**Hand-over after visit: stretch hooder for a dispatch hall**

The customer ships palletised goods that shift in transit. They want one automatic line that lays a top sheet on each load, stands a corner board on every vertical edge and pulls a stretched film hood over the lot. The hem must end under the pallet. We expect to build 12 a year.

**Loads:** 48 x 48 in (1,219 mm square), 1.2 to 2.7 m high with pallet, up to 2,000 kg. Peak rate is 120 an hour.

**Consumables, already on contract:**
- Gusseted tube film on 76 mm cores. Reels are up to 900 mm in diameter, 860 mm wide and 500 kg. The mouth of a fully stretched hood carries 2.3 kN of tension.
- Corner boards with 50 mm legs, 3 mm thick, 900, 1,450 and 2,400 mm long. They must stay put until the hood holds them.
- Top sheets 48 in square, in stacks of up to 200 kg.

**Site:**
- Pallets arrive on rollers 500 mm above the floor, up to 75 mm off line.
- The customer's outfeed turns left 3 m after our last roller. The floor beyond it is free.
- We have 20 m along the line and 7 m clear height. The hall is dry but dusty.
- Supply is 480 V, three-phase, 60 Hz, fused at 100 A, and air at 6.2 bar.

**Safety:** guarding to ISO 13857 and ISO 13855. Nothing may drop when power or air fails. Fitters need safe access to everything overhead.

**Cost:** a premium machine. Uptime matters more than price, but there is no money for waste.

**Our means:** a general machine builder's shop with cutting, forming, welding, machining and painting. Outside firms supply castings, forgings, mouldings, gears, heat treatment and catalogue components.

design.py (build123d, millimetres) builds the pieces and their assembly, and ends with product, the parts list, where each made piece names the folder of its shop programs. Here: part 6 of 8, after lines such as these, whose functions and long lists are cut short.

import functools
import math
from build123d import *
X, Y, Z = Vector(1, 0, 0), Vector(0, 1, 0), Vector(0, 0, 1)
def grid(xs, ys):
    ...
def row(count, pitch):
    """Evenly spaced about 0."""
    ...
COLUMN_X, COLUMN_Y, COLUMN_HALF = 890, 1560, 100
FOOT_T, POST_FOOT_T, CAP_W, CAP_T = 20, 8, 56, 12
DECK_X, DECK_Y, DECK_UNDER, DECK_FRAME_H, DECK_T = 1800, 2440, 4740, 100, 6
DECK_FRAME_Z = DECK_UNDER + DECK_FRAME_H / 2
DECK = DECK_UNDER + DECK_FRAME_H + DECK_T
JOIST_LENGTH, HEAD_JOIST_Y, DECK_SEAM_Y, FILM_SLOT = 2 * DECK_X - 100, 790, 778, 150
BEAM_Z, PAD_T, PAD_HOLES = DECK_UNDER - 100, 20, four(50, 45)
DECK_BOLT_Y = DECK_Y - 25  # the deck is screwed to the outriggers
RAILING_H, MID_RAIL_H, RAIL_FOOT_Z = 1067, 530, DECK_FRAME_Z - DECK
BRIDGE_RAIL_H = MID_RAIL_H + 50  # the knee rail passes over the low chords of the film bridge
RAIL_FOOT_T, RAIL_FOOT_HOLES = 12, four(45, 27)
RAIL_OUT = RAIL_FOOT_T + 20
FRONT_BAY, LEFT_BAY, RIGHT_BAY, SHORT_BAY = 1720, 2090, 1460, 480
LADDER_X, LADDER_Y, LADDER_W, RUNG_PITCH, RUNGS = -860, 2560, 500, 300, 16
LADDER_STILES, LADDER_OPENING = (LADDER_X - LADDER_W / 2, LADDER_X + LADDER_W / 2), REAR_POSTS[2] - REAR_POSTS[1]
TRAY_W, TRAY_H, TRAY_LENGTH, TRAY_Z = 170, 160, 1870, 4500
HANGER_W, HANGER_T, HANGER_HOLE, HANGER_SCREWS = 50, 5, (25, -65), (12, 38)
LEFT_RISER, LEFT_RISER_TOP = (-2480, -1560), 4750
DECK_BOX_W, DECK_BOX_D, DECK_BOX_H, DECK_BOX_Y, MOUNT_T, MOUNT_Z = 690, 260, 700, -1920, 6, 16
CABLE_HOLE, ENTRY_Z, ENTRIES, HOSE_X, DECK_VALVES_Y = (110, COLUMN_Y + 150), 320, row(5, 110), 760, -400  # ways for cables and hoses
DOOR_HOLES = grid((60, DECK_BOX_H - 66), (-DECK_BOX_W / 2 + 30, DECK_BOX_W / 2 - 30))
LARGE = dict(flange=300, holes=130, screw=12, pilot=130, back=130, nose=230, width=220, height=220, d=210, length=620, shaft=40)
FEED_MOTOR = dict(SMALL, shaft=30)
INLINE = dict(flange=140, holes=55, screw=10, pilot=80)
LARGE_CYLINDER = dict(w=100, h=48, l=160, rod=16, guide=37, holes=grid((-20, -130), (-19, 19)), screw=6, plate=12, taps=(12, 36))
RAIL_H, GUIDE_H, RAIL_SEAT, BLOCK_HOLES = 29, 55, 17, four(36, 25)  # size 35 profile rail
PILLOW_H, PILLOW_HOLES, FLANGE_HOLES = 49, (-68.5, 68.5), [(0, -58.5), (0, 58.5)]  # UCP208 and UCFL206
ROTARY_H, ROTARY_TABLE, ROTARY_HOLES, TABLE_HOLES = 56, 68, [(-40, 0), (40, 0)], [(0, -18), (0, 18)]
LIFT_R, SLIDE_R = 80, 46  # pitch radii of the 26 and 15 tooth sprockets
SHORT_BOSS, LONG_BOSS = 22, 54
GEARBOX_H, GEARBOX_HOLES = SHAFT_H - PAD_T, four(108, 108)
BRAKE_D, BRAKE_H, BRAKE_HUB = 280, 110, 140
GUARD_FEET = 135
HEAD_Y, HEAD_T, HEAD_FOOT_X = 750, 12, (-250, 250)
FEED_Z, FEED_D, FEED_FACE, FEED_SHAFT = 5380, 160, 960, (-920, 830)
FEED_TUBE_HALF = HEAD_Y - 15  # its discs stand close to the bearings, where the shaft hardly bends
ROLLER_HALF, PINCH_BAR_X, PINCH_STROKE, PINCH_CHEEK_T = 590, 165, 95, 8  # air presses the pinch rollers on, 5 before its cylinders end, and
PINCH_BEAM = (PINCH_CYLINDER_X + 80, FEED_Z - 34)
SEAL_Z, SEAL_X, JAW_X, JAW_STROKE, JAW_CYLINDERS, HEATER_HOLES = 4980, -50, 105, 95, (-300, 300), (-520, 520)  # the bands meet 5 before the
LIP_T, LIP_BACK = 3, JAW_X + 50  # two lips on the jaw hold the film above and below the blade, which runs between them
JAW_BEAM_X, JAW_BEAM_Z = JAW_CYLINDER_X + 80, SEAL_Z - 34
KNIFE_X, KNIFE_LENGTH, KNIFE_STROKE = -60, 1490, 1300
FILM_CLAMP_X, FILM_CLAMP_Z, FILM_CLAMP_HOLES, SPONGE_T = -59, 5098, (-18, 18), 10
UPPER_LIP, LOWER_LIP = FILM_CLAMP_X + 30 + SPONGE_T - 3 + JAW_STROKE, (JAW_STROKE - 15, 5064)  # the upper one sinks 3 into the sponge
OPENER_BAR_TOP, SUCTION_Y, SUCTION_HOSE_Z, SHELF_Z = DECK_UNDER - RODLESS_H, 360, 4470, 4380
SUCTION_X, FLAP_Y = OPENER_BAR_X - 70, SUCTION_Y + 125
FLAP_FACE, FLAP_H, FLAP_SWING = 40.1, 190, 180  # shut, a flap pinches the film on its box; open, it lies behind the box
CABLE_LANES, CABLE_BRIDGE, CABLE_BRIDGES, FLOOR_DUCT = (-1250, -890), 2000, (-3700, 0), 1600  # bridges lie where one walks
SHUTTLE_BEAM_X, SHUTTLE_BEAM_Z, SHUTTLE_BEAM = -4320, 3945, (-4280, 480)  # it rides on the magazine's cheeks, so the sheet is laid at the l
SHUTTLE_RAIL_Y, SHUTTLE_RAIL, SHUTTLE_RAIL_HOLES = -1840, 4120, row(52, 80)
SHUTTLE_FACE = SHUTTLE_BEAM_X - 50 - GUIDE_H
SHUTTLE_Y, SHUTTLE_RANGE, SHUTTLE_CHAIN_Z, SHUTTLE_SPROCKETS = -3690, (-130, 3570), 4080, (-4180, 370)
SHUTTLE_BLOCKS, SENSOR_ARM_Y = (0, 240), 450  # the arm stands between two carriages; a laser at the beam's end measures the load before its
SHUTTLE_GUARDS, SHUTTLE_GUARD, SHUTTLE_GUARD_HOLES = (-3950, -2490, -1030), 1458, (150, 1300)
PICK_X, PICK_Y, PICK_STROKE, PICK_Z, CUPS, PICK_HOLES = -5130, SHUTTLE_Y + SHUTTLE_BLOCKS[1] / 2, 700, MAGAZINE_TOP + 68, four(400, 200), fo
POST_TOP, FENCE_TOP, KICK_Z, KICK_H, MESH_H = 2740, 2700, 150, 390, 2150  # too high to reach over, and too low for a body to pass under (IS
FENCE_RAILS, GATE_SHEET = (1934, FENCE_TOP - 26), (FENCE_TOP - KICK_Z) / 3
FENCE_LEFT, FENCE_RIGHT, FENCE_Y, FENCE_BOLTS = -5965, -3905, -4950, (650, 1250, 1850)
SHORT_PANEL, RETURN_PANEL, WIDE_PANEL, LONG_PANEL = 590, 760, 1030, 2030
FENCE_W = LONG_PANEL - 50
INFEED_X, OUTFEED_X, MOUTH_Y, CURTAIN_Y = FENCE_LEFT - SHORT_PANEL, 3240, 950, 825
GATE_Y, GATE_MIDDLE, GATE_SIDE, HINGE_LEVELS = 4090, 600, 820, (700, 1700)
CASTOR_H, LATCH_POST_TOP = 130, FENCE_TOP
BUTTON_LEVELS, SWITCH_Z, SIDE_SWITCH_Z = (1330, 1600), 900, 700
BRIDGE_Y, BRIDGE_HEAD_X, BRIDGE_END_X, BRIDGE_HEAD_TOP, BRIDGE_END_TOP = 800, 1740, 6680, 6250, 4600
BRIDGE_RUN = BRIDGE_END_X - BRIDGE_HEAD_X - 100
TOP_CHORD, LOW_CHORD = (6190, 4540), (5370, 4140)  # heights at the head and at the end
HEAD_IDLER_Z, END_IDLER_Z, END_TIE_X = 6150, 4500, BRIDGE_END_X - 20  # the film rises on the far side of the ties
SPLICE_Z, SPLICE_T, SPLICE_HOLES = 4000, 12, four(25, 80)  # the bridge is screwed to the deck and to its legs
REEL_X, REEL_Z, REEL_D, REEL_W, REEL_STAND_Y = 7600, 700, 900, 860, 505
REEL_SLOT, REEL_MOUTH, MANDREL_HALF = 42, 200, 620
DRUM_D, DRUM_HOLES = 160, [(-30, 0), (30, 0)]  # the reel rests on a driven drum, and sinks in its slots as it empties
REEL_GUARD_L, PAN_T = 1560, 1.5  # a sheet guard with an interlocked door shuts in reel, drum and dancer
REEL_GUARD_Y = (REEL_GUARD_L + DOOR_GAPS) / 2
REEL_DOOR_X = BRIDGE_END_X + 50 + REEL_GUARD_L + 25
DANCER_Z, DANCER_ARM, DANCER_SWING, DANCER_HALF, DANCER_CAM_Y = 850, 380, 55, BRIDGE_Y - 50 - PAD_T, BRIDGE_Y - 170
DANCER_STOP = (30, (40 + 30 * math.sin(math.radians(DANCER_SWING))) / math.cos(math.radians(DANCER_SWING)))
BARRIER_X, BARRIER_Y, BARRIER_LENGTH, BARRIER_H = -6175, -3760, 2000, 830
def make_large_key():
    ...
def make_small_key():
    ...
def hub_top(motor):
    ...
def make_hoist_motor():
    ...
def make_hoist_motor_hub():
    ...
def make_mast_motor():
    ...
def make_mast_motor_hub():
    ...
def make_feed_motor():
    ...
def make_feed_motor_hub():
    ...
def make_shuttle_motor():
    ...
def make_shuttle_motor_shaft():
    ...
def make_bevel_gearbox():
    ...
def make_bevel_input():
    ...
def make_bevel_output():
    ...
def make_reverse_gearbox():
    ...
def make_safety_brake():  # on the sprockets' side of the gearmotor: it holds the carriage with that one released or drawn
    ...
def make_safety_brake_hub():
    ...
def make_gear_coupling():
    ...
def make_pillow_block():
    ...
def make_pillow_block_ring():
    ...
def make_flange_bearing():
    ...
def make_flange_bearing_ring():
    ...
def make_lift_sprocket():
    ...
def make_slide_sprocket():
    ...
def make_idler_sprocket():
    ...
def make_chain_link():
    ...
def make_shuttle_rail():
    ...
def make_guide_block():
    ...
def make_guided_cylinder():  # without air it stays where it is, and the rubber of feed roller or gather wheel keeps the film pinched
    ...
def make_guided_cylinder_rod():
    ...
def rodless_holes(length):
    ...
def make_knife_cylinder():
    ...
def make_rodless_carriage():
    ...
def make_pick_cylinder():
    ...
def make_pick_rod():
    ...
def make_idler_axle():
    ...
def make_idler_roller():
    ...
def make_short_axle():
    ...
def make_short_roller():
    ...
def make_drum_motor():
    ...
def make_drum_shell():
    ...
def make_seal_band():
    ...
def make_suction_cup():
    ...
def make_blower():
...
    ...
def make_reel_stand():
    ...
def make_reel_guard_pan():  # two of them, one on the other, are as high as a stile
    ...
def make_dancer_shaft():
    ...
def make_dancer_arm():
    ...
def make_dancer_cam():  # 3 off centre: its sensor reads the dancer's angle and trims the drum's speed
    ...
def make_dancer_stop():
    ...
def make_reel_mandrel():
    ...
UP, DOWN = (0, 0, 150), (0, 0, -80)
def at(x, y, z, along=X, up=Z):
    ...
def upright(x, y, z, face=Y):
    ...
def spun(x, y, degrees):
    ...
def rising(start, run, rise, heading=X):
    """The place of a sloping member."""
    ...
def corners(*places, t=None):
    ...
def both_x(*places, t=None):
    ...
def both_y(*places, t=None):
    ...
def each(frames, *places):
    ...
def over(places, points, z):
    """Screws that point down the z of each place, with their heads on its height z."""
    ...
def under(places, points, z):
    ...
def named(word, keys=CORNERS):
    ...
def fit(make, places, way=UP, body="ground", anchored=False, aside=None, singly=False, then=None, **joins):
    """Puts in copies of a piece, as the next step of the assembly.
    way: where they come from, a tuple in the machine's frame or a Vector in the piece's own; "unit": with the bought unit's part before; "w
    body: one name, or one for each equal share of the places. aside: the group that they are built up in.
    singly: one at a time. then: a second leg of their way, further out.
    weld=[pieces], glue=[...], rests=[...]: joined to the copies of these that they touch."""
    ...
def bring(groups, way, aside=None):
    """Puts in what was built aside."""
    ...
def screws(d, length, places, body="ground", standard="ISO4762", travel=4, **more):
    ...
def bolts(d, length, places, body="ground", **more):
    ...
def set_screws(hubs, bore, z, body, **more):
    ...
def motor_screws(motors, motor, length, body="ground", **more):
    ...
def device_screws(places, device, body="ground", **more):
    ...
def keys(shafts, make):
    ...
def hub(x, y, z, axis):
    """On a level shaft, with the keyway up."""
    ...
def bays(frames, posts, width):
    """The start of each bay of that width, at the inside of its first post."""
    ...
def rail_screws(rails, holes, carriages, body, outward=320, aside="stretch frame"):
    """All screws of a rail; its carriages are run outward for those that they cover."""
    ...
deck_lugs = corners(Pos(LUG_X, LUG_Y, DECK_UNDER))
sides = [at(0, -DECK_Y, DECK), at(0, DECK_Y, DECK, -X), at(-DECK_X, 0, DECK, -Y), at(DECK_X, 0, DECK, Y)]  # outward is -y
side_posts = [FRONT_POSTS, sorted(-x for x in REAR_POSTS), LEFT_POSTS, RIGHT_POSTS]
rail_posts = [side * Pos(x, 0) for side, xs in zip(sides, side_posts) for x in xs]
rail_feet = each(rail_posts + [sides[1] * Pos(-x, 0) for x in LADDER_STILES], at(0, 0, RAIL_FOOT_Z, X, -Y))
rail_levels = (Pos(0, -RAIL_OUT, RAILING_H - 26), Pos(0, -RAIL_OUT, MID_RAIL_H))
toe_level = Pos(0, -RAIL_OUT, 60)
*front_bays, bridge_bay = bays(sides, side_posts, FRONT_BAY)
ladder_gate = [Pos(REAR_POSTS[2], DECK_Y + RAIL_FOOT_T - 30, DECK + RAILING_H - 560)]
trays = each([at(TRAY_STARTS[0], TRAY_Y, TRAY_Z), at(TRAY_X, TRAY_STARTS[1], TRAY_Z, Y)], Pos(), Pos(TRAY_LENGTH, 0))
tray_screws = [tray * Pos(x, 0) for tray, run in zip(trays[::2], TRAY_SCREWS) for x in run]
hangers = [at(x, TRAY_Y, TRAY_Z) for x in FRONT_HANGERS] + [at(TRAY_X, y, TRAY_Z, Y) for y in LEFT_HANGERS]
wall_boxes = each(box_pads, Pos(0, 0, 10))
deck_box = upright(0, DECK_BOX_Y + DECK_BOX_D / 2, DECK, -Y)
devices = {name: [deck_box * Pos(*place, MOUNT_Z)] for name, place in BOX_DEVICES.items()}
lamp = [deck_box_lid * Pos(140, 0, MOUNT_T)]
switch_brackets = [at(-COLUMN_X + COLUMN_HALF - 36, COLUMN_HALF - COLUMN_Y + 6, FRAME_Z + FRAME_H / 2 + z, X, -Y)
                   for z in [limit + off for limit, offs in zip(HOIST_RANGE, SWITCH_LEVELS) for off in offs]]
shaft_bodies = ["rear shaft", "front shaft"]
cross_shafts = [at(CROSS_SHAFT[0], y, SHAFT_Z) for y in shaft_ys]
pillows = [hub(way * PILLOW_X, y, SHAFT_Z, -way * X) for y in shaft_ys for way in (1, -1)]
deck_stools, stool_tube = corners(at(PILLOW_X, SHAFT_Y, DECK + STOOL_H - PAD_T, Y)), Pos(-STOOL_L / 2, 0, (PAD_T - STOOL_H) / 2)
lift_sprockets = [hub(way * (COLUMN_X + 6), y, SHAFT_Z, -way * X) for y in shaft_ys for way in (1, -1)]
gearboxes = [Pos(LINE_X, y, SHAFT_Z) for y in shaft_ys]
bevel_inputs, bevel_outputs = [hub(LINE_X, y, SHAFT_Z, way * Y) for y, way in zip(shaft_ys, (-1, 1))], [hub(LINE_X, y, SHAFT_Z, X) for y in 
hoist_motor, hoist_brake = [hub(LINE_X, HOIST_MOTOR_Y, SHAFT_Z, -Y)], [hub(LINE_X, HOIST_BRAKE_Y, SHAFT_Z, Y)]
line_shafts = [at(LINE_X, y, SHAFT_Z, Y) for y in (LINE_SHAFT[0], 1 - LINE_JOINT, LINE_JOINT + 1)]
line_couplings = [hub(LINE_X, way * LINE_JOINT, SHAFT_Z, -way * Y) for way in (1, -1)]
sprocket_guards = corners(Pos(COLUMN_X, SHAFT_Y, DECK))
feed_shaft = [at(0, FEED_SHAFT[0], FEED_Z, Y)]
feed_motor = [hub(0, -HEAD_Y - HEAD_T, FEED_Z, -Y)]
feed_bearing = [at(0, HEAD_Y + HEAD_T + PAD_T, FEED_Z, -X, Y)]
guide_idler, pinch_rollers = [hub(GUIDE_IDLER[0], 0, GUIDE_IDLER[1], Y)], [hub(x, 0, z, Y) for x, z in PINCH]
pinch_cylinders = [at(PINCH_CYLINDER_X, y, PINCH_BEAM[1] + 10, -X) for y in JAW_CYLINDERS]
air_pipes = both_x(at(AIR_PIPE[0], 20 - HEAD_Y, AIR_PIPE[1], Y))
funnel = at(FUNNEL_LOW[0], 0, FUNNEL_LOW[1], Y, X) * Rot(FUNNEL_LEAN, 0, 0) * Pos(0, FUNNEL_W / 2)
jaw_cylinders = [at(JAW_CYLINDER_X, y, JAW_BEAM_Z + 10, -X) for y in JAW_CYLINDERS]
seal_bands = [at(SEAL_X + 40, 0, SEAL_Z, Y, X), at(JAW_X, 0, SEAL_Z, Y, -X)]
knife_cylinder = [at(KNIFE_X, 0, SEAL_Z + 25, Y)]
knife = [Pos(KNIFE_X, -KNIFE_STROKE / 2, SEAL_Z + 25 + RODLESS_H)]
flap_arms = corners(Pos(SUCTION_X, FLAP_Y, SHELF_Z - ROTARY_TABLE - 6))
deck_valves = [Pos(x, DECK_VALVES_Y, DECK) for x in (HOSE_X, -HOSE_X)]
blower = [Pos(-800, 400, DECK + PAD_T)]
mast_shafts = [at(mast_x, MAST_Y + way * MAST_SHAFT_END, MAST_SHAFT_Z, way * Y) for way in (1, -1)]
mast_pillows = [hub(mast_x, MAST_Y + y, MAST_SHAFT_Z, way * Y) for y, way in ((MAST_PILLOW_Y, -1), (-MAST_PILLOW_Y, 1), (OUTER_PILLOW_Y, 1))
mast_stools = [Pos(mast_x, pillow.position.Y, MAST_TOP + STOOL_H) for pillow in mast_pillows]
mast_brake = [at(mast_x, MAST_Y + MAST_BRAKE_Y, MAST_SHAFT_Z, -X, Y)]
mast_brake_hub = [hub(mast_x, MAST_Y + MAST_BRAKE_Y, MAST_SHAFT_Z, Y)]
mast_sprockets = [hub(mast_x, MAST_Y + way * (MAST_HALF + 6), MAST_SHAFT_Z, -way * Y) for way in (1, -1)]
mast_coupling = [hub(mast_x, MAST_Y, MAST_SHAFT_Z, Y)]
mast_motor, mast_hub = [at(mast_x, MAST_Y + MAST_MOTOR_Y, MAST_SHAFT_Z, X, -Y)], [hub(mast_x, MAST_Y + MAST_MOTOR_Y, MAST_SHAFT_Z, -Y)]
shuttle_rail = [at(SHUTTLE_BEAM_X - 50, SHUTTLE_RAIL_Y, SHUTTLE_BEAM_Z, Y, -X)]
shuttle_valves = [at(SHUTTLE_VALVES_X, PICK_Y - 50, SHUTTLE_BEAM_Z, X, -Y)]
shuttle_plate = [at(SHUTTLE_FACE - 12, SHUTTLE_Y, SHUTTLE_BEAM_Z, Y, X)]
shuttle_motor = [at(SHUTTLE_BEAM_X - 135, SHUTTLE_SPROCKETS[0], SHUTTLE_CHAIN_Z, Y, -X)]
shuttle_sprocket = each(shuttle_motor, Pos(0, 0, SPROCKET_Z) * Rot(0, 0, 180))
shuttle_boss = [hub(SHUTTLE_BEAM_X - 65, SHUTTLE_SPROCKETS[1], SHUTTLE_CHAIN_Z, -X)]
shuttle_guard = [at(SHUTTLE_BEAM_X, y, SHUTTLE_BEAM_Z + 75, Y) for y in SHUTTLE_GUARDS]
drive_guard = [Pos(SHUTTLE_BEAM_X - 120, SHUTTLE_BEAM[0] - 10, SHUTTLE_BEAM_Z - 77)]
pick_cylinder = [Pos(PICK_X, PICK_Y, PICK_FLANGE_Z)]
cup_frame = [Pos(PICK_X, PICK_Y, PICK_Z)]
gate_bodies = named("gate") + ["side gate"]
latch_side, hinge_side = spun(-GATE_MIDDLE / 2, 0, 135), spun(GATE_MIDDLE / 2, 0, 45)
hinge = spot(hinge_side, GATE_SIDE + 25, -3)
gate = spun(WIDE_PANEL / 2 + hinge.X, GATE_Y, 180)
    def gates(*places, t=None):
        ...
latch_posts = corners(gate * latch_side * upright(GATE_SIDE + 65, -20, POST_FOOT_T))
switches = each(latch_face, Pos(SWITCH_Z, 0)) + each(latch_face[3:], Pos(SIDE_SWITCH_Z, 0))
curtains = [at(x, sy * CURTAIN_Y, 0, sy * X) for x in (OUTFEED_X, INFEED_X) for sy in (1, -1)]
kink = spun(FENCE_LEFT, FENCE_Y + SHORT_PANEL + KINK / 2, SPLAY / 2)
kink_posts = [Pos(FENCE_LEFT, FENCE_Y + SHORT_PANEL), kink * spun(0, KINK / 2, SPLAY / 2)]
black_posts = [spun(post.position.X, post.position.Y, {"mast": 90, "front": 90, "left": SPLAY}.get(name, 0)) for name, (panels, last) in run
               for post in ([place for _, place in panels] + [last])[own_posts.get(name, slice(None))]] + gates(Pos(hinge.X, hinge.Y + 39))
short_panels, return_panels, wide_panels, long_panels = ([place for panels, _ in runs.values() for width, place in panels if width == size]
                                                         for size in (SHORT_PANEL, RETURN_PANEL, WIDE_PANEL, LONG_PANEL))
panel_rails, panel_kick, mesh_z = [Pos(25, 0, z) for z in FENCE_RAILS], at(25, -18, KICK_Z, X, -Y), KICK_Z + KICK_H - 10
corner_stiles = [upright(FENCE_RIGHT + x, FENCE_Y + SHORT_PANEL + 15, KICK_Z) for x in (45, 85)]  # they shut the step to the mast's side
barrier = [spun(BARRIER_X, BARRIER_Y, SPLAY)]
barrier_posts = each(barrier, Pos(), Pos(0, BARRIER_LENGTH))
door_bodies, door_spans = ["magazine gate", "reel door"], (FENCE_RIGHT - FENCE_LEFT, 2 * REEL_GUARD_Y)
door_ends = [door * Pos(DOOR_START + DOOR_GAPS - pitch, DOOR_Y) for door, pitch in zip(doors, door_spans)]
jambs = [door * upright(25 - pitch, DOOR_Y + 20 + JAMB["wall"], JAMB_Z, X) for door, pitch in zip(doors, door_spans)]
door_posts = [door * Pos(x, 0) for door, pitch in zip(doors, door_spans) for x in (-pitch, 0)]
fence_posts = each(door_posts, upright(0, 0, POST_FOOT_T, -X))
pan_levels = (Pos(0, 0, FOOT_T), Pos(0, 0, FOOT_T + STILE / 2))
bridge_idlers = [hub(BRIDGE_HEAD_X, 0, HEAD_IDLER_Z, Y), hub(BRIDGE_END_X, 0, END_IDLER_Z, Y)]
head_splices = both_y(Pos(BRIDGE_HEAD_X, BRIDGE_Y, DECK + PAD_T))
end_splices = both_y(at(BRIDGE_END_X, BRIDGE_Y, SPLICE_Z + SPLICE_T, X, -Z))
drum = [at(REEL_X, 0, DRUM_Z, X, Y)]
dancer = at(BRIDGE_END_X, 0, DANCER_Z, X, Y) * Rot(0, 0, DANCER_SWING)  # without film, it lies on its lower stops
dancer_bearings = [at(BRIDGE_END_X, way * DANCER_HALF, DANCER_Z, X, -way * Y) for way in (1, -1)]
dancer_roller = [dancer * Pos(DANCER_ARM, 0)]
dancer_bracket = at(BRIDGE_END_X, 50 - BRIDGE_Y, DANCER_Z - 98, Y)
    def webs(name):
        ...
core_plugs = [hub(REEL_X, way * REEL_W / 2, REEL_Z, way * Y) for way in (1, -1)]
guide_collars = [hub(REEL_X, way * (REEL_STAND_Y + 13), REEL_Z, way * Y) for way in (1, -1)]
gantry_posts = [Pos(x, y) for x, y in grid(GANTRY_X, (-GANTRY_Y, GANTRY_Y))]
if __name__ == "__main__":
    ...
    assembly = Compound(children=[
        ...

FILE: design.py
        *fit(make_flap_arm, flap_arms, body=named("flap"), aside=named("flap")),  # Flap arm
        *fit(make_flap, corners(at(SUCTION_X - FLAP_FACE - 2, FLAP_Y, SHELF_Z - ROTARY_TABLE + 4 - FLAP_H, Y, X), t=2), X * 200, named("flap"), aside=named("flap"), weld=[make_flap_arm]),  # Flap
        *bring(named("flap"), (0, 0, -40), aside="deck"),  # Flap
        *screws(6, 16, under(flap_arms, TABLE_HOLES, 0), named("flap"), aside="deck"),  # Screw M6x16
        *bring(["deck"], (0, 0, 800)),  # Joist
        *bolts(12, 25, under(deck_lugs, [(0, 0)], -8)),  # Bolt M12x25
        *screws(12, 30, corners(at(COLUMN_X, DECK_BOLT_Y, DECK_UNDER - 5, X, -Z)), travel=80),  # Screw M12x30

        # Trays
        *fit(make_tray_hanger, hangers, DOWN),  # Tray hanger
        *screws(6, 16, under(hangers, [HANGER_HOLE], DECK_UNDER - TRAY_Z - HANGER_T)),  # Screw M6x16
        *[copy for place in trays[1::-1] for copy in fit(make_cable_tray, [place], (-2 * TRAY_LENGTH - 100, 0, 0))],  # Cable tray
        *fit(make_tray_end, each(trays[:1], at(-2, 0, 0, Y, X)), (-60, 0, 0), weld=[make_cable_tray]),  # Tray end
        *[copy for place in trays[2:] for copy in fit(make_cable_tray, [place], (0, 2 * TRAY_LENGTH + 100, 0))],  # Cable tray
        *screws(6, 10, over(tray_screws, [(0, 0)], 2)),  # Screw M6x10
        *fit(make_left_riser_tie, [Pos(LEFT_RISER[0] - 60, LEFT_RISER[1] + 20, TRAY_Z + 80)], (0, 100, 0), weld=[make_left_riser, make_cable_tray]),  # Left riser tie

        # Legs of the film bridge
        *fit(make_post_base, both_y(Pos(BRIDGE_END_X, BRIDGE_Y)), anchored=True),  # Post base
        *fit(make_bridge_leg, both_y(upright(BRIDGE_END_X, BRIDGE_Y, FOOT_T)), weld=[make_post_base]),  # Bridge leg
        *fit(make_splice_plate, end_splices, weld=[make_bridge_leg]),  # Splice plate
        *fit(make_bridge_tie, [at(END_TIE_X, 50 - BRIDGE_Y, 300, Y)], (-100, 0, 0), weld=[make_bridge_leg]),  # Bridge tie
        *fit(make_leg_guard, [upright(BRIDGE_END_X + 40, -BRIDGE_Y - 52, 1650, Y) * Rot(0, 0, 180) * Pos(-700, 0)], (0, -100, 0), weld=[make_bridge_leg]),  # Leg guard
        *fit(make_bearing_pad, each(dancer_bearings, Pos(0, 0, -PAD_T)), Z * 60, weld=[make_bridge_leg]),  # Bearing pad
        *fit(make_dancer_stop, both_y(*[at(BRIDGE_END_X + DANCER_STOP[0], BRIDGE_Y - 50, DANCER_Z + way * DANCER_STOP[1], -Y) for way in (-1, 1)]), X * 60, weld=[make_bridge_leg]),  # Dancer stop
        *fit(make_eye_bracket, [dancer_bracket], (-100, 0, 0), weld=[make_bridge_leg]),  # Eye bracket

        # Film bridge, welded on trestles
        *fit(make_splice_plate, head_splices, aside="bridge"),  # Splice plate
        *fit(make_splice_pad, each(end_splices, Pos(0, 0, -PAD_T)), aside="bridge"),  # Splice pad
        *fit(make_bridge_head_post, both_y(upright(BRIDGE_HEAD_X, BRIDGE_Y, DECK + PAD_T + SPLICE_T)), aside="bridge", weld=[make_splice_plate]),  # Bridge head post
        *fit(make_bridge_end_post, both_y(upright(BRIDGE_END_X, BRIDGE_Y, SPLICE_Z + SPLICE_T + PAD_T)), aside="bridge", weld=[make_splice_pad]),  # Bridge end post
        *fit(make_low_chord, both_y(rising((BRIDGE_HEAD_X + 50, BRIDGE_Y, LOW_CHORD[0]), BRIDGE_RUN, LOW_CHORD[1] - LOW_CHORD[0])), (0, 150, 0), aside="bridge", weld=[make_bridge_head_post, make_bridge_end_post]),  # Low chord
        *fit(make_top_chord, both_y(rising((BRIDGE_HEAD_X + 50, BRIDGE_Y, TOP_CHORD[0]), BRIDGE_RUN, TOP_CHORD[1] - TOP_CHORD[0])), (0, 150, 0), aside="bridge", weld=[make_bridge_head_post, make_bridge_end_post]),  # Top chord
        *fit(make_head_web, webs("head"), (0, 100, 0), aside="bridge", weld=[make_low_chord, make_top_chord]),  # Head web
        *fit(make_long_web, webs("long"), (0, 100, 0), aside="bridge", weld=[make_low_chord, make_top_chord]),  # Long web
        *fit(make_middle_web, webs("middle"), (0, 100, 0), aside="bridge", weld=[make_low_chord, make_top_chord]),  # Middle web
        *fit(make_end_web, webs("end"), (0, 100, 0), aside="bridge", weld=[make_low_chord, make_top_chord]),  # End web
        *fit(make_bridge_tie, [at(x, 50 - BRIDGE_Y, z, Y) for x, z in ((BRIDGE_HEAD_X, 5900), (END_TIE_X, 4380), (END_TIE_X, 4140))], (-100, 0, 0), aside="bridge", weld=[make_bridge_head_post, make_bridge_end_post]),  # Bridge tie
        *bring(["bridge"], UP),  # Top chord
        *screws(10, 30, over(head_splices + end_splices, SPLICE_HOLES, SPLICE_T)),  # Screw M10x30

        # Dancer
        *fit(make_dancer_shaft, [dancer * at(0, 0, 2 - DANCER_HALF, Z, X)], body="dancer", aside="dancer"),  # Dancer shaft

        *fit(make_dancer_arm, each([dancer], Pos(0, 0, ROLLER_HALF), at(0, 0, -ROLLER_HALF, X, -Z)), Z * 150, "dancer", aside="dancer", weld=[make_dancer_shaft]),  # Dancer arm
        *fit(make_dancer_cam, [dancer * Pos(3, 0, -DANCER_CAM_Y - 10)], Z * -150, "dancer", aside="dancer", weld=[make_dancer_shaft]),  # Dancer cam
        *fit(make_short_axle, dancer_roller, Y * 80, "dancer", aside="dancer"),  # Short axle
        *fit(make_short_roller, dancer_roller, "unit", "dancer roller"),  # Short roller
        *screws(10, 25, over(dancer_roller, [(0, 0)], ROLLER_HALF + 8) + under(dancer_roller, [(0, 0)], -ROLLER_HALF - 8), "dancer", aside="dancer"),  # Screw M10x25
        *fit(make_flange_bearing, dancer_bearings, Z * -60, aside="dancer"),  # Flange bearing
        *fit(make_flange_bearing_ring, dancer_bearings, "unit", "dancer"),  # Flange bearing ring
        *set_screws(dancer_bearings, 30, 37, "dancer", aside="dancer"),  # Set screw M8x12
        *bring(["dancer"], (250, 0, 0)),  # Dancer arm
        *bolts(14, 30, over(dancer_bearings, FLANGE_HOLES, 13), travel=1),  # Bolt M14x30
        *fit(make_dancer_sensor, under([dancer_bracket], [(120, 0)], 0), Z * 120),  # Dancer sensor

        # Hoist drive
        *fit(make_reverse_gearbox, gearboxes[:1]),  # Reverse gearbox
        *fit(make_bevel_input, bevel_inputs[:1], "unit", "line shaft"),  # Bevel input
        *fit(make_bevel_output, bevel_outputs[:1], "unit", "rear shaft"),  # Bevel output
        *fit(make_bevel_gearbox, gearboxes[1:]),  # Bevel gearbox
        *fit(make_bevel_input, bevel_inputs[1:], "unit", "line shaft"),  # Bevel input
        *fit(make_bevel_output, bevel_outputs[1:], "unit", "front shaft"),  # Bevel output
        *screws(12, 30, over(gearboxes, GEARBOX_HOLES, 14 - GEARBOX_H)),  # Screw M12x30
        *fit(make_bearing_shim, each(deck_stools, Pos(0, 0, PAD_T))),  # Bearing shim
        *fit(make_cross_shaft, cross_shafts, body=shaft_bodies, aside=shaft_bodies),  # Cross shaft
        *fit(make_pillow_block, pillows, Z * -560, aside=shaft_bodies),  # Pillow block
        *fit(make_pillow_block_ring, pillows, "unit", shaft_bodies),  # Pillow block ring
        *fit(make_large_key, keys(cross_shafts, make_cross_shaft), body=shaft_bodies, aside=shaft_bodies),  # Large key
        *fit(make_lift_sprocket, lift_sprockets, Z * -400, shaft_bodies, aside=shaft_bodies),  # Lift sprocket
        *set_screws(pillows, 40, 34, shaft_bodies, aside=shaft_bodies),  # Set screw M8x12
        *set_screws(lift_sprockets, 40, 24, shaft_bodies, aside=shaft_bodies),  # Set screw M8x12
        *bring(shaft_bodies, (90, 0, 0)),  # Cross shaft
        *bolts(16, 35, each(pillows, *[at(18 - PILLOW_H, y, 0, Z, X) for y in PILLOW_HOLES])),  # Bolt M16x35
        *set_screws(bevel_outputs, 40, 116, shaft_bodies),  # Set screw M8x12
        *fit(make_front_line_shaft, line_shafts[:1], body="line shaft", aside="front line shaft"),  # Front line shaft
        *fit(make_large_key, keys(line_shafts[:1], make_front_line_shaft), body="line shaft", aside="front line shaft"),  # Large key
        *bring(["front line shaft"], (0, -800, 0)),  # Front line shaft
        *fit(make_middle_line_shaft, line_shafts[1:2], body="line shaft", aside="middle line shaft"),  # Middle line shaft
        *fit(make_large_key, keys(line_shafts[1:2], make_middle_line_shaft), body="line shaft", aside="middle line shaft"),  # Large key
        *fit(make_gear_coupling, line_couplings, Z * -80, "line shaft", aside="middle line shaft"),  # Gear coupling
        *bring(["middle line shaft"], (0, 70, 0)),  # Middle line shaft
        *fit(make_rear_line_shaft, line_shafts[2:], body="line shaft", aside="rear line shaft"),  # Rear line shaft
        *fit(make_large_key, keys(line_shafts[2:], make_rear_line_shaft), body="line shaft", aside="rear line shaft"),  # Large key
        *bring(["rear line shaft"], (0, 500, 0)),  # Rear line shaft
        *fit(make_safety_brake, hoist_brake, Z * 180),  # Safety brake
        *fit(make_safety_brake_hub, hoist_brake, "unit", "line shaft"),  # Safety brake hub
        *fit(make_hoist_motor, hoist_motor, Z * 300),  # Hoist motor
        *fit(make_hoist_motor_hub, hoist_motor, "unit", "line shaft"),  # Hoist motor hub
        *motor_screws(hoist_motor + hoist_brake, LARGE, 30),  # Screw M12x30
        *set_screws(hoist_motor, 40, hub_top(LARGE) - 12, "line shaft"),  # Set screw M8x12
        *set_screws(bevel_inputs, 40, 116, "line shaft"),  # Set screw M8x12
        *set_screws(hoist_brake, 40, BRAKE_HUB - 12, "line shaft"),  # Set screw M8x12
        *set_screws(each(line_couplings, Pos(0, 0, -70), Pos()), 40, 35, "line shaft"),  # Set screw M8x12
        *fit(make_sprocket_guard_half, each(sprocket_guards, Pos(-45, 0)), (0, 0, 300)),  # Sprocket guard half
        *fit(make_sprocket_guard_half, each(sprocket_guards, spun(45, 0, 180)), (0, 0, 300), weld=[make_sprocket_guard_half]),  # Sprocket guard half
        *screws(6, 10, over(sprocket_guards, [(0, -GUARD_FEET), (0, GUARD_FEET)], 2)),  # Screw M6x10

        # Film head, built on the bench from its motor side
        *fit(make_head_plate, [at(0, -HEAD_Y, 0, X, -Y)], aside="film head"),  # Head plate
        *fit(make_head_foot, [spun(0, 0, 180) * Pos(0, 0, DECK)], (0, -80, 0), aside="film head", weld=[make_head_plate]),  # Head foot
        *fit(make_air_pipe, air_pipes, aside="film head"),  # Air pipe
        *fit(make_air_pipe_end, each(air_pipes, Pos(-20, 0), Pos(2 * HEAD_Y - 40, 0)), aside="film head", weld=[make_air_pipe]),  # Air pipe end
        *fit(make_funnel_plate, both_x(funnel), Z * -20, aside="film head", weld=[make_air_pipe]),  # Funnel plate
        *fit(make_feed_shaft, feed_shaft, body="feed roller", aside="feed roller"),  # Feed shaft
        *fit(make_feed_roller_disc, [hub(0, way * (FEED_TUBE_HALF - 15), FEED_Z, way * Y) for way in (-1, 1)], Z * 250, "feed roller", aside="feed roller", weld=[make_feed_shaft]),  # Feed roller disc
        *fit(make_feed_roller_tube, [at(0, -FEED_TUBE_HALF, FEED_Z, Y)], (0, 1650, 0), "feed roller", aside="feed roller", weld=[make_feed_roller_disc]),  # Feed roller tube
        *fit(make_feed_roller_sleeve, [at(0, -FEED_FACE / 2, FEED_Z, Y)], (0, 1350, 0), "feed roller", aside="feed roller", glue=[make_feed_roller_tube]),  # Feed roller sleeve
        *bring(["feed roller"], (0, 200, 0), aside="film head"),  # Feed shaft
        *fit(make_head_plate, [at(0, HEAD_Y + HEAD_T, 0, X, -Y)], aside="bearing side"),  # Head plate
        *fit(make_head_foot, [Pos(0, 0, DECK)], (0, 80, 0), aside="bearing side", weld=[make_head_plate]),  # Head foot
        *fit(make_bearing_pad, each(feed_bearing, Pos(0, 0, -PAD_T)), Z * 60, aside="bearing side", weld=[make_head_plate]),  # Bearing pad
        *fit(make_idler_axle, guide_idler, (80, 0, 0), aside="film head"),  # Idler axle
        *fit(make_idler_roller, guide_idler, "unit"),  # Idler roller
        *fit(make_fixed_seal_bar, [at(SEAL_X, -HEAD_Y, SEAL_Z, Y)], (-80, 0, 0), aside="film head"),  # Fixed seal bar
        *fit(make_seal_band, seal_bands[:1], Z * 40, aside="film head"),  # Seal band
        *screws(6, 16, over(seal_bands[:1], [(y, 0) for y in HEATER_HOLES], 2), aside="film head"),  # Screw M6x16
        *fit(make_knife_cylinder, knife_cylinder, (-120, 0, 0), aside="film head"),  # Knife cylinder
        *fit(make_rodless_carriage, each(knife_cylinder, Pos(-KNIFE_STROKE / 2, 0)), "unit", "knife"),  # Rodless carriage
        *screws(8, 25, over(knife_cylinder, rodless_holes(KNIFE_LENGTH), 12), aside="film head"),  # Screw M8x25
        *fit(make_knife, knife, (-120, 0, 0), "knife", aside="film head"),  # Knife
        *screws(8, 16, over(knife, KNIFE_HOLES, KNIFE_T), "knife", aside="film head"),  # Screw M8x16
        *fit(make_film_clamp_bar, [at(FILM_CLAMP_X, -HEAD_Y, FILM_CLAMP_Z, Y)], (-120, 0, 0), aside="film head"),  # Film clamp bar
        *fit(make_clamp_sponge, [at(FILM_CLAMP_X + 30, 0, FILM_CLAMP_Z, Y, X)], Z * 40, aside="film head", glue=[make_film_clamp_bar]),  # Clamp sponge
        *fit(make_jaw_beam, [at(JAW_BEAM_X, -HEAD_Y, JAW_BEAM_Z, Y)], aside="jaw"),  # Jaw beam
        *fit(make_guided_cylinder, jaw_cylinders, aside="jaw"),  # Guided cylinder
        *fit(make_guided_cylinder_rod, jaw_cylinders, "unit", "jaw"),  # Guided cylinder rod
        *screws(6, 60, over(jaw_cylinders, LARGE_CYLINDER["holes"], LARGE_CYLINDER["h"]), aside="jaw"),  # Screw M6x60
        *fit(make_upper_lip, [at(0, -550, SEAL_Z, Y)], body="jaw", aside="lips"),  # Upper lip
        *fit(make_lower_lip, [Pos(0, 0, LOWER_LIP[1])], (-100, 0, 0), "jaw", aside="lips", weld=[make_upper_lip]),  # Lower lip
        *bring(["lips"], (-60, 0, 0), aside="jaw"),  # Upper lip
        *fit(make_moving_seal_bar, [at(JAW_X + 25, -550, SEAL_Z, Y)], (-100, 0, 0), "jaw", aside="jaw"),  # Moving seal bar
        *screws(6, 60, each(jaw_cylinders, *[at(58 + LIP_T, 0, z, Z, X) for z in LARGE_CYLINDER["taps"]]), "jaw", aside="jaw"),  # Screw M6x60
        *fit(make_seal_band, seal_bands[1:], Z * 40, "jaw", aside="jaw"),  # Seal band
        *screws(6, 16, over(seal_bands[1:], [(y, 0) for y in HEATER_HOLES], 2), "jaw", aside="jaw"),  # Screw M6x16
        *fit(make_jaw_beam, [at(PINCH_BEAM[0], -HEAD_Y, PINCH_BEAM[1], Y)], aside="pinch"),  # Jaw beam
        *fit(make_guided_cylinder, pinch_cylinders, aside="pinch"),  # Guided cylinder
        *fit(make_guided_cylinder_rod, each(pinch_cylinders, Pos(PINCH_STROKE, 0)), "unit", "pinch"),  # Guided cylinder rod
        *screws(6, 60, over(pinch_cylinders, LARGE_CYLINDER["holes"], LARGE_CYLINDER["h"]), aside="pinch"),  # Screw M6x60
        *fit(make_pinch_bar, [at(PINCH_BAR_X, -ROLLER_HALF, FEED_Z, Y)], (-60, 0, 0), "pinch", aside="pinch"),  # Pinch bar
        *screws(6, 60, each(pinch_cylinders, *[at(PINCH_STROKE + 64, 0, z, Z, X) for z in LARGE_CYLINDER["taps"]]), "pinch", aside="pinch"),  # Screw M6x60
        *fit(make_pinch_cheek, both_y(at(0, -ROLLER_HALF, 0, X, -Y), t=PINCH_CHEEK_T), (-150, 0, 0), "pinch", aside="pinch"),  # Pinch cheek
        *fit(make_short_axle, pinch_rollers, (-80, 0, 0), "pinch", aside="pinch"),  # Short axle
        *fit(make_short_roller, pinch_rollers, "unit", ["upper pinch", "lower pinch"]),  # Short roller
        *screws(10, 25, both_y(*[at(x, ROLLER_HALF + PINCH_CHEEK_T, z, X, Y) for x, z in PINCH_SCREWS]), "pinch", aside="pinch"),  # Screw M10x25
        *bring(["film head"], (0, 0, 900)),  # Knife
        *bring(["jaw"], (300, 0, 0)),  # Knife
        *bring(["pinch"], (400, 0, 0)),  # Knife
        *bring(["bearing side"], (0, 100, 0)),  # Knife
        *screws(10, 30, both_y(*[at(x, HEAD_Y + HEAD_T, z, X, Y) for x, z in HEAD_SCREWS])),  # Screw M10x30
        *screws(8, 30, both_y(*[Pos(x, HEAD_JOIST_Y, DECK + HEAD_T) for x in HEAD_FOOT_X])),  # Screw M8x30
        *fit(make_flange_bearing, feed_bearing, Z * 80),  # Flange bearing
        *fit(make_flange_bearing_ring, feed_bearing, "unit", "feed roller"),  # Flange bearing ring
        *bolts(14, 30, over(feed_bearing, FLANGE_HOLES, 13)),  # Bolt M14x30
        *set_screws(feed_bearing, 30, 37, "feed roller"),  # Set screw M8x12
        *fit(make_small_key, keys(feed_shaft, make_feed_shaft), body="feed roller"),  # Small key
        *fit(make_feed_motor, feed_motor, Z * 200),  # Feed motor
        *fit(make_feed_motor_hub, feed_motor, "unit", "feed roller"),  # Feed motor hub
        *motor_screws(feed_motor, FEED_MOTOR, 20, travel=220),  # Screw M8x20
        *set_screws(feed_motor, 30, hub_top(FEED_MOTOR) - 12, "feed roller"),  # Set screw M8x12
        *fit(make_idler_axle, bridge_idlers, (-100, 0, 0)),  # Idler axle
        *fit(make_idler_roller, bridge_idlers, "unit"),  # Idler roller
        *screws(10, 25, over(bridge_idlers, [(0, 0)], BRIDGE_Y - 46) + under(bridge_idlers, [(0, 0)], 46 - BRIDGE_Y), travel=100),  # Screw M10x25
        *fit(make_blower, blower),  # Blower
        *screws(12, 30, over(blower, GEARBOX_HOLES, 14)),  # Screw M12x30
        *fit(make_valve_manifold, deck_valves),  # Valve manifold
        *device_screws(deck_valves, "valves"),  # Screw M6x10

        # Boxes and sensors
        *fit(make_seal_transformer, devices["transformer"], Z * 40),  # Seal transformer
        *fit(make_seal_controller, devices["sealer"], Z * 40),  # Seal controller
        *fit(make_power_supply, devices["supply"], Z * 40),  # Power supply
        *fit(make_remote_io, devices["io"], Z * 40),  # Remote io
        *fit(make_terminal_block, devices["terminals"], Z * 40),  # Terminal block
        *fit(make_fuse_holder, devices["fuses"], Z * 40),  # Fuse holder
        *fit(make_grommet, under([deck_box], grid((ENTRY_Z,), ENTRIES), 0), Z * 20, press=[make_deck_box]),  # Grommet
        *[screw for name, places in devices.items() for screw in device_screws(places, name)],  # Screw M6x10
        *fit(make_deck_box_door, [deck_box * Pos(0, 0, DECK_BOX_D)], Z * 60),  # Deck box door
        *screws(6, 16, over([deck_box], DOOR_HOLES, DECK_BOX_D + 2)),  # Screw M6x16
        *fit(make_stack_light, lamp),  # Stack light
        *device_screws(lamp, "lamp"),  # Screw M6x10
        *fit(make_junction_box, wall_boxes[:2], Z * 60),  # Junction box
        *fit(make_pale_enclosure, wall_boxes[2:], Z * 60),  # Pale enclosure
        *device_screws(wall_boxes, "wall box"),  # Screw M6x10
        *fit(make_hoist_switch, over(switch_brackets, [(54, 0)], 6), Z * 35),  # Hoist switch

        # Railing, ladder and light curtains
        *fit(make_rail_foot, rail_feet, Z * 60),  # Rail foot
        *fit(make_rail_post, each(rail_posts, upright(0, -RAIL_OUT, RAIL_FOOT_Z - 39)), weld=[make_rail_foot]),  # Rail post
        *screws(10, 20, over(rail_feet, RAIL_FOOT_HOLES, RAIL_FOOT_T), travel=60),  # Screw M10x20
        *fit(make_front_toe_board, each(bays(sides, side_posts, FRONT_BAY), toe_level), Y * -60, weld=[make_rail_post]),  # Front toe board
        *fit(make_left_toe_board, each(bays(sides, side_posts, LEFT_BAY), toe_level), Y * -60, weld=[make_rail_post]),  # Left toe board
        *fit(make_right_toe_board, each(bays(sides, side_posts, RIGHT_BAY), toe_level), Y * -60, weld=[make_rail_post]),  # Right toe board
        *fit(make_short_toe_board, each(bays(sides, side_posts, SHORT_BAY), toe_level), Y * -60, weld=[make_rail_post]),  # Short toe board
        *fit(make_front_rail, each(front_bays, *rail_levels) + each(front_bays[:1], Pos(0, -RAIL_OUT, MID_RAIL_H - 90)), Y * -60, weld=[make_rail_post]),  # Front rail
        *fit(make_front_rail, each([bridge_bay], rail_levels[0], Pos(0, -RAIL_OUT, BRIDGE_RAIL_H)), Y * -60, weld=[make_rail_post]),  # Front rail
        *fit(make_left_rail, each(bays(sides, side_posts, LEFT_BAY), *rail_levels), Y * -60, weld=[make_rail_post]),  # Left rail
        *fit(make_right_rail, each(bays(sides, side_posts, RIGHT_BAY), *rail_levels), Y * -60, weld=[make_rail_post]),  # Right rail
        *fit(make_short_rail, each(bays(sides, side_posts, SHORT_BAY), *rail_levels), Y * -60, weld=[make_rail_post]),  # Short rail
        *fit(make_ladder_stile, [upright(x, LADDER_Y, POST_FOOT_T) for x in LADDER_STILES], weld=[make_post_foot]),  # Ladder stile
        *fit(make_ladder_rung, [Pos(LADDER_STILES[0] + 25, LADDER_Y, DECK - 20 - RUNG_PITCH * k) for k in range(RUNGS)], (0, 80, 0), weld=[make_ladder_stile]),  # Ladder rung
        *fit(make_ladder_tie, [at(x, DECK_Y + RAIL_FOOT_T, DECK_FRAME_Z, Y) for x in LADDER_STILES], weld=[make_ladder_stile, make_rail_foot]),  # Ladder tie
        *fit(make_ladder_gate_hinge, ladder_gate, (0, -80, 0), weld=[make_rail_post]),  # Ladder gate hinge
        *fit(make_ladder_gate, ladder_gate, "unit", "ladder gate"),  # Ladder gate
        *fit(make_light_curtain, curtains, anchored=True),  # Light curtain
        *fit(make_cable_bridge, [Pos(x, sum(CABLE_LANES) / 2) for x in CABLE_BRIDGES], (0, 0, 60), anchored=True),  # Cable bridge
        *fit(make_floor_duct, [Pos(OUTFEED_X + 200 + FLOOR_DUCT * k, CABLE_LANES[0] + 15) for k in range(2)], anchored=True),  # Floor duct

        # Magazine drive
        *fit(make_bearing_shim, each(mast_stools, Pos(0, 0, PAD_T))),  # Bearing shim
        *fit(make_mast_shaft, mast_shafts[:1], body="mast shaft", aside="mast shaft"),  # Mast shaft
        *fit(make_pillow_block, mast_pillows[1:2], (0, -600, 0), aside="mast shaft"),  # Pillow block
        *fit(make_pillow_block_ring, mast_pillows[1:2], "unit", "mast shaft"),  # Pillow block ring
        *fit(make_large_key, keys(mast_shafts[:1], make_mast_shaft), body="mast shaft", aside="mast shaft"),  # Large key
        *fit(make_gear_coupling, mast_coupling, (0, 80, 0), "mast shaft", aside="mast shaft"),  # Gear coupling
        *fit(make_mast_shaft, mast_shafts[1:], body="mast shaft", aside="far mast shaft"),  # Mast shaft
        *fit(make_pillow_block, mast_pillows[:1], (0, 600, 0), aside="far mast shaft"),  # Pillow block
        *fit(make_pillow_block_ring, mast_pillows[:1], "unit", "mast shaft"),  # Pillow block ring
        *fit(make_large_key, keys(mast_shafts[1:], make_mast_shaft)[2:], body="mast shaft", aside="far mast shaft"),  # Large key
        *bring(["far mast shaft"], (0, 80, 0), aside="mast shaft"),  # Mast shaft
        *fit(make_lift_sprocket, mast_sprockets, Z * -450, "mast shaft", aside="mast shaft"),  # Lift sprocket
        *fit(make_pillow_block, mast_pillows[2:], (0, 300, 0), aside="mast shaft"),  # Pillow block
        *fit(make_pillow_block_ring, mast_pillows[2:], "unit", "mast shaft"),  # Pillow block ring
        *fit(make_large_key, keys(mast_shafts[1:], make_mast_shaft)[:2], body="mast shaft", aside="mast shaft"),  # Large key
        *bring(["mast shaft"], UP),  # Mast shaft
        *fit(make_large_motor_plate, each(mast_motor + mast_brake, Pos(0, 0, -15)), Z * 300, weld=[make_mast_cap]),  # Large motor plate
        *bolts(16, 35, each(mast_pillows, *[at(18 - PILLOW_H, y, 0, Z, X) for y in PILLOW_HOLES])),  # Bolt M16x35
        *fit(make_mast_motor, mast_motor, Z * 300),  # Mast motor
        *fit(make_mast_motor_hub, mast_hub, "unit", "mast shaft"),  # Mast motor hub
        *fit(make_safety_brake, mast_brake, Z * 180),  # Safety brake
        *fit(make_safety_brake_hub, mast_brake_hub, "unit", "mast shaft"),  # Safety brake hub
        *motor_screws(mast_motor + mast_brake, LARGE, 30),  # Screw M12x30
        *set_screws(mast_hub, 40, hub_top(LARGE) - 12, "mast shaft"),  # Set screw M8x12
        *set_screws(mast_brake_hub, 40, BRAKE_HUB - 12, "mast shaft"),  # Set screw M8x12
        *set_screws(mast_pillows, 40, 34, "mast shaft"),  # Set screw M8x12
        *set_screws(mast_sprockets, 40, 24, "mast shaft"),  # Set screw M8x12
        *set_screws(each(mast_coupling, Pos(0, 0, -70), Pos()), 40, 35, "mast shaft"),  # Set screw M8x12

        # Sheet shuttle
        *fit(make_shuttle_rail, shuttle_rail, Z * 60, "magazine"),  # Shuttle rail
        *fit(make_guide_block, each(shuttle_rail, *[Pos(SHUTTLE_Y + y - SHUTTLE_RAIL_Y, 0) for y in SHUTTLE_BLOCKS]), "unit", "shuttle"),  # Guide block
        *rail_screws(shuttle_rail, SHUTTLE_RAIL_HOLES, [SHUTTLE_RAIL_Y - SHUTTLE_Y - y for y in SHUTTLE_BLOCKS], "magazine", -480, None),  # Screw M8x25
        *fit(make_shuttle_plate, shuttle_plate, body="shuttle", aside="shuttle"),  # Shuttle plate
        *fit(make_shuttle_arm, [at(SHUTTLE_FACE - 12, PICK_Y, SHUTTLE_BEAM_Z, -X)], X * 60, "shuttle", aside="shuttle", weld=[make_shuttle_plate]),  # Shuttle arm
        *fit(make_pick_cylinder_plate, each(pick_cylinder, Pos(0, 0, -12)), (-60, 0, 0), "shuttle", aside="shuttle", weld=[make_shuttle_arm]),  # Pick cylinder plate
        *bring(["shuttle"], (-80, 0, 0)),  # Shuttle arm
        *screws(8, 25, under(shuttle_plate, [(x + u, v) for x in SHUTTLE_BLOCKS for u, v in BLOCK_HOLES], 0), "shuttle"),  # Screw M8x25
        *fit(make_chain_link, over(shuttle_plate, [(0, SHUTTLE_CHAIN_Z - SLIDE_R - SHUTTLE_BEAM_Z)], 12), body="shuttle"),  # Chain link
        *screws(10, 30, under(shuttle_plate, [(0, SHUTTLE_CHAIN_Z - SLIDE_R - SHUTTLE_BEAM_Z)], 0), "shuttle"),  # Screw M10x30
        *fit(make_shuttle_motor, shuttle_motor, Z * 80, "magazine"),  # Shuttle motor
        *fit(make_shuttle_motor_shaft, each(shuttle_motor, Rot(0, 0, 180)), "unit", "shuttle sprocket"),  # Shuttle motor shaft
        *motor_screws(shuttle_motor, INLINE, 25, "magazine"),  # Screw M10x25
        *fit(make_slide_sprocket, shuttle_sprocket, Z * -60, "shuttle sprocket"),  # Slide sprocket
        *set_screws(shuttle_sprocket, 30, 24, "shuttle sprocket"),  # Set screw M8x12
        *fit(make_idler_sprocket, over(shuttle_boss, [(0, 0)], SHORT_BOSS), Z * 60, "magazine"),  # Idler sprocket
        *bolts(16, 30, over(shuttle_boss, [(0, 0)], SHORT_BOSS + 12), "magazine"),  # Bolt M16x30
        *fit(make_shuttle_chain_guard, shuttle_guard, body="magazine"),  # Shuttle chain guard
        *screws(6, 10, over(shuttle_guard, [(y, -20) for y in SHUTTLE_GUARD_HOLES], 2), "magazine"),  # Screw M6x10
        *fit(make_shuttle_drive_guard, drive_guard, (0, -350, 0), "magazine"),  # Shuttle drive guard
        *screws(6, 10, under(drive_guard, [(120, 50), (120, 150)], 0), "magazine"),  # Screw M6x10
        *fit(make_pick_cylinder, pick_cylinder, (0, 0, 850), "shuttle"),  # Pick cylinder
        *fit(make_pick_rod, pick_cylinder, "unit", "pick"),  # Pick rod
        *screws(8, 25, over(pick_cylinder, PICK_HOLES, 12), "shuttle"),  # Screw M8x25
        *fit(make_valve_manifold, shuttle_valves, Z * 60, "shuttle"),  # Valve manifold
        *device_screws(shuttle_valves, "valves", "shuttle"),  # Screw M6x10
        *fit(make_cup_frame, cup_frame, body="pick", aside="cups"),  # Cup frame
        *fit(make_suction_cup, under(cup_frame, CUPS, 0), Z * 30, "pick", aside="cups"),  # Suction cup
        *bring(["cups"], (0, 450, 0)),  # Cup frame
        *bolts(12, 25, under(cup_frame, [(0, 0)], 0), "pick"),  # Bolt M12x25

        # Fence
        *fit(make_post_foot, door_posts[:2] + black_posts + [kink] + each(latch_posts, at(-POST_FOOT_T, 0, 0, Z, X)), anchored=True),  # Post foot
        *fit(make_fence_post, fence_posts[:2], weld=[make_post_foot]),  # Fence post
        *fit(make_black_post, each(black_posts + kink_posts, upright(0, 0, POST_FOOT_T)), singly=True, weld=[make_post_foot]),  # Black post
        *fit(make_latch_post, latch_posts[:3], weld=[make_post_foot]),  # Latch post
        *fit(make_control_post, latch_posts[3:], weld=[make_post_foot]),  # Control post
        *fit(make_short_fence_rail, each(short_panels, *panel_rails), (0, 0, 900), singly=True, weld=[make_black_post, make_fence_post]),  # Short fence rail
        *fit(make_wide_fence_rail, each(wide_panels, *panel_rails), singly=True, weld=[make_black_post]),  # Wide fence rail
        *fit(make_return_fence_rail, each(return_panels, *panel_rails), weld=[make_black_post]),  # Return fence rail
        *fit(make_front_fence_rail, each(long_panels, *panel_rails), (0, 0, 900), weld=[make_black_post]),  # Front fence rail

        *fit(make_fence_brace, each(wide_panels[:2], rising((25, 0, 580), WIDE_PANEL - 50, 1300)), Y * 80, weld=[make_black_post]),  # Fence brace
        *fit(make_short_kick_plate, each(short_panels, panel_kick), Z * 60, weld=[make_black_post, make_fence_post]),  # Short kick plate
        *fit(make_wide_kick_plate, each(wide_panels, panel_kick), Z * 60, weld=[make_black_post]),  # Wide kick plate
        *fit(make_return_kick_plate, each(return_panels, panel_kick), Z * 60, weld=[make_black_post]),  # Return kick plate
        *fit(make_front_kick_plate, each(long_panels, panel_kick), Z * 60, weld=[make_black_post]),  # Front kick plate
        *fit(make_fine_short_mesh, each(short_panels, at(SHORT_PANEL / 2, -20, mesh_z, -Y)), X * 40, weld=[make_short_fence_rail, make_short_kick_plate]),  # Fine short mesh
        *fit(make_wide_mesh, each(wide_panels, at(WIDE_PANEL / 2, -20, mesh_z, -Y)), X * 40, weld=[make_wide_fence_rail, make_wide_kick_plate]),  # Wide mesh
        *fit(make_fine_return_mesh, each(return_panels, at(RETURN_PANEL / 2, -20, mesh_z, -Y)), X * 40, weld=[make_return_fence_rail, make_return_kick_plate]),  # Fine return mesh
        *fit(make_wide_mesh, each(long_panels, *[at(LONG_PANEL / 2 + x, -20, mesh_z, -Y) for x in row(2, FENCE_W / 2)]), X * 40, weld=[make_front_fence_rail, make_front_kick_plate]),  # Wide mesh
        *fit(make_stile, corner_stiles[:1], (0, -60, 0), weld=[make_black_post]),  # Stile
        *fit(make_stile, corner_stiles[1:], (0, -60, 0), weld=[make_stile]),  # Stile
        *fit(make_post_foot, barrier_posts, X * -150, anchored=True),  # Post foot
        *fit(make_barrier_post, each(barrier_posts, upright(0, 0, POST_FOOT_T)), weld=[make_post_foot]),  # Barrier post
        *fit(make_barrier_low_rail, each(barrier, at(0, 50, 420, Y)), Y * 100, weld=[make_barrier_post]),  # Barrier low rail
        *fit(make_barrier_rail, each(barrier, at(0, -100, BARRIER_H + 50, Y)), weld=[make_barrier_post]),  # Barrier rail

        # Gate of the magazine's bay
        *fit(make_gate_jamb, jambs[:1], (80, 0, 0)),  # Gate jamb
        *screws(5, 10, over(fence_posts[:1], [(z - POST_FOOT_T, 0) for z in FENCE_BOLTS], -22), travel=50),  # Screw M5x10
        *fit(make_stile, each(door_ends[:1], *[upright(x, 0, KICK_Z) for x in (20, FENCE_W - 20)]), (0, -80, 0), door_bodies[0]),  # Stile
        *fit(make_front_fence_rail, each(door_ends[:1], Pos(0, 0, FENCE_TOP - 20)), body=door_bodies[0], weld=[make_stile]),  # Front fence rail
        *fit(make_stile, each(door_ends[:1], upright(FENCE_W / 2, 0, KICK_Z)), (0, -80, 0), door_bodies[0], weld=[make_front_fence_rail]),  # Stile
        *fit(make_front_kick_plate, each(door_ends[:1], at(0, -20, KICK_Z, X, -Y)), Z * 60, door_bodies[0], weld=[make_stile]),  # Front kick plate
        *fit(make_wide_mesh, each(door_ends[:1], *[at(FENCE_W / 2 + x, -20, KICK_Z + KICK_H, -Y) for x in row(2, FENCE_W / 2)]), X * 40, door_bodies[0], weld=[make_front_fence_rail, make_front_kick_plate]),  # Wide mesh

        # Rolling gates
        *fit(make_gate_sheet, gates(upright(0, 0, KICK_Z)), body=gate_bodies),  # Gate sheet
        *fit(make_stile, gates(*both_x(upright(GATE_MIDDLE / 2 - 55, 20, KICK_Z)), hinge_side * upright(GATE_SIDE - 20, 20, KICK_Z)), (0, 0, 300), gate_bodies, weld=[make_gate_sheet]),  # Stile
        *fit(make_castor_stile, gates(latch_side * upright(GATE_SIDE - 20, -20, CASTOR_H + CAP_T)), (0, 0, 450), gate_bodies, weld=[make_gate_sheet]),  # Castor stile
        *fit(make_tapped_cap, gates(latch_side * Pos(GATE_SIDE - 20, -20, CASTOR_H)), DOWN, gate_bodies, weld=[make_castor_stile]),  # Tapped cap
        *fit(make_gate_middle_rail, gates(at(GATE_MITRE - GATE_MIDDLE / 2, 20, FENCE_TOP - 20, X, Y)), body=gate_bodies, weld=[make_stile]),  # Gate middle rail
        *fit(make_gate_side_rail, gates(*both_x(hinge_side * at(GATE_MITRE, 20, FENCE_TOP - 20, X, Y))), body=gate_bodies, weld=[make_stile, make_castor_stile, make_gate_middle_rail]),  # Gate side rail
        *fit(make_latch_plate, gates(latch_side * at(GATE_SIDE - 220, -40, 1130, X, -Y), t=3), body=gate_bodies, weld=[make_castor_stile]),  # Latch plate
        *fit(make_switch_actuator, corners(gate * latch_side * Pos(GATE_SIDE, 0, SWITCH_Z), t=12), Y * 40, named("gate"), weld=[make_castor_stile]),  # Switch actuator
        *fit(make_side_actuator, gates(latch_side * Pos(GATE_SIDE, 0, SIDE_SWITCH_Z), t=12)[4:], Y * 40, "side gate", weld=[make_castor_stile]),  # Side actuator
        *fit(make_gate_sheet, gates(*[upright(0, 0, KICK_Z + GATE_SHEET * k) for k in (1, 2)]), Z * -40, gate_bodies, singly=True, weld=[make_stile, make_castor_stile, make_gate_middle_rail, make_gate_side_rail]),  # Gate sheet
        *fit(make_hinge_pin, gates(*[at(hinge.X, hinge.Y, z, Y) for z in HINGE_LEVELS]), X * -60, weld=[make_black_post]),  # Hinge pin
        *fit(make_hinge_leaf, gates(*[spun(hinge.X, hinge.Y, 45) * Pos(0, 0, z) for z in HINGE_LEVELS]), "unit", gate_bodies, weld=[make_stile]),  # Hinge leaf
        *fit(make_castor, gates(latch_side * at(GATE_SIDE - 20, -20, CASTOR_H, -X, -Z)), Z * 30, gate_bodies),  # Castor
        *fit(make_gate_switch, switches, Z * 60),  # Gate switch
        *device_screws(switches, "switch"),  # Screw M6x10

        # Reel stand with its guard, and gantry with the roll hoist
        *fit(make_column_foot, both_y(Pos(REEL_X, REEL_STAND_Y + 6)), anchored=True),  # Column foot
        *fit(make_post_base, gantry_posts, anchored=True),  # Post base
        *fit(make_reel_stand, both_y(at(REEL_X, -REEL_STAND_Y, 0, X, -Y), t=12), weld=[make_column_foot]),  # Reel stand
        *fit(make_drum_motor, drum, (300, 0, 0)),  # Drum motor
        *fit(make_drum_shell, drum, "unit", "unwinder"),  # Drum shell
        *screws(10, 25, over(drum, DRUM_HOLES, REEL_STAND_Y + 12) + under(drum, DRUM_HOLES, -REEL_STAND_Y - 12)),  # Screw M10x25
        *fit(make_reel_mandrel, [at(REEL_X, -MANDREL_HALF, REEL_Z, Y)], body="reel", aside="reel"),  # Reel mandrel
        *fit(make_film_reel, [hub(REEL_X, 0, REEL_Z, Y)], (0, 1100, 0), "reel", aside="reel"),  # Film reel
        *fit(make_core_plug, core_plugs, Z * 270, "reel", aside="reel"),  # Core plug
        *set_screws(core_plugs, 40, 30, "reel", aside="reel"),  # Set screw M8x12
        *fit(make_guide_collar, guide_collars, Z * 120, "reel", aside="reel"),  # Guide collar
        *set_screws(guide_collars, 40, 34, "reel", aside="reel"),  # Set screw M8x12
        *bring(["reel"], (0, 0, 250)),  # Film reel
        *fit(make_post_foot, door_posts[2:], anchored=True),  # Post foot
        *fit(make_fence_post, fence_posts[2:], weld=[make_post_foot]),  # Fence post
        *fit(make_reel_guard_pan, each([Pos(BRIDGE_END_X + 50, -REEL_GUARD_Y - 20), spun(REEL_DOOR_X - 25, REEL_GUARD_Y + 20, 180)], *pan_levels), Y * -60, singly=True, weld=[make_bridge_leg, make_fence_post]),  # Reel guard pan
        *fit(make_reel_guard_pan, each([spun(BRIDGE_END_X - 50, -REEL_GUARD_L / 2, 90)], *pan_levels), Y * 60, singly=True, weld=[make_bridge_leg]),  # Reel guard pan
        *fit(make_gate_jamb, jambs[1:], (0, 80, 0)),  # Gate jamb
        *screws(5, 10, over(fence_posts[2:3], [(z - POST_FOOT_T, 0) for z in FENCE_BOLTS], -22), travel=50),  # Screw M5x10
        *fit(make_stile, each(door_ends[1:], *[upright(x, 0, FOOT_T) for x in (20, REEL_GUARD_L - 20)]), (80, 0, 0), door_bodies[1]),  # Stile
        *fit(make_reel_guard_pan, each(each(door_ends[1:], spun(REEL_GUARD_L, -20, 180)), *pan_levels), Y * 60, door_bodies[1], singly=True, weld=[make_stile]),  # Reel guard pan
        *fit(make_door_actuator, each(door_ends, Pos(40, 0, SWITCH_Z)), Y * 100, door_bodies, weld=[make_stile]),  # Door actuator
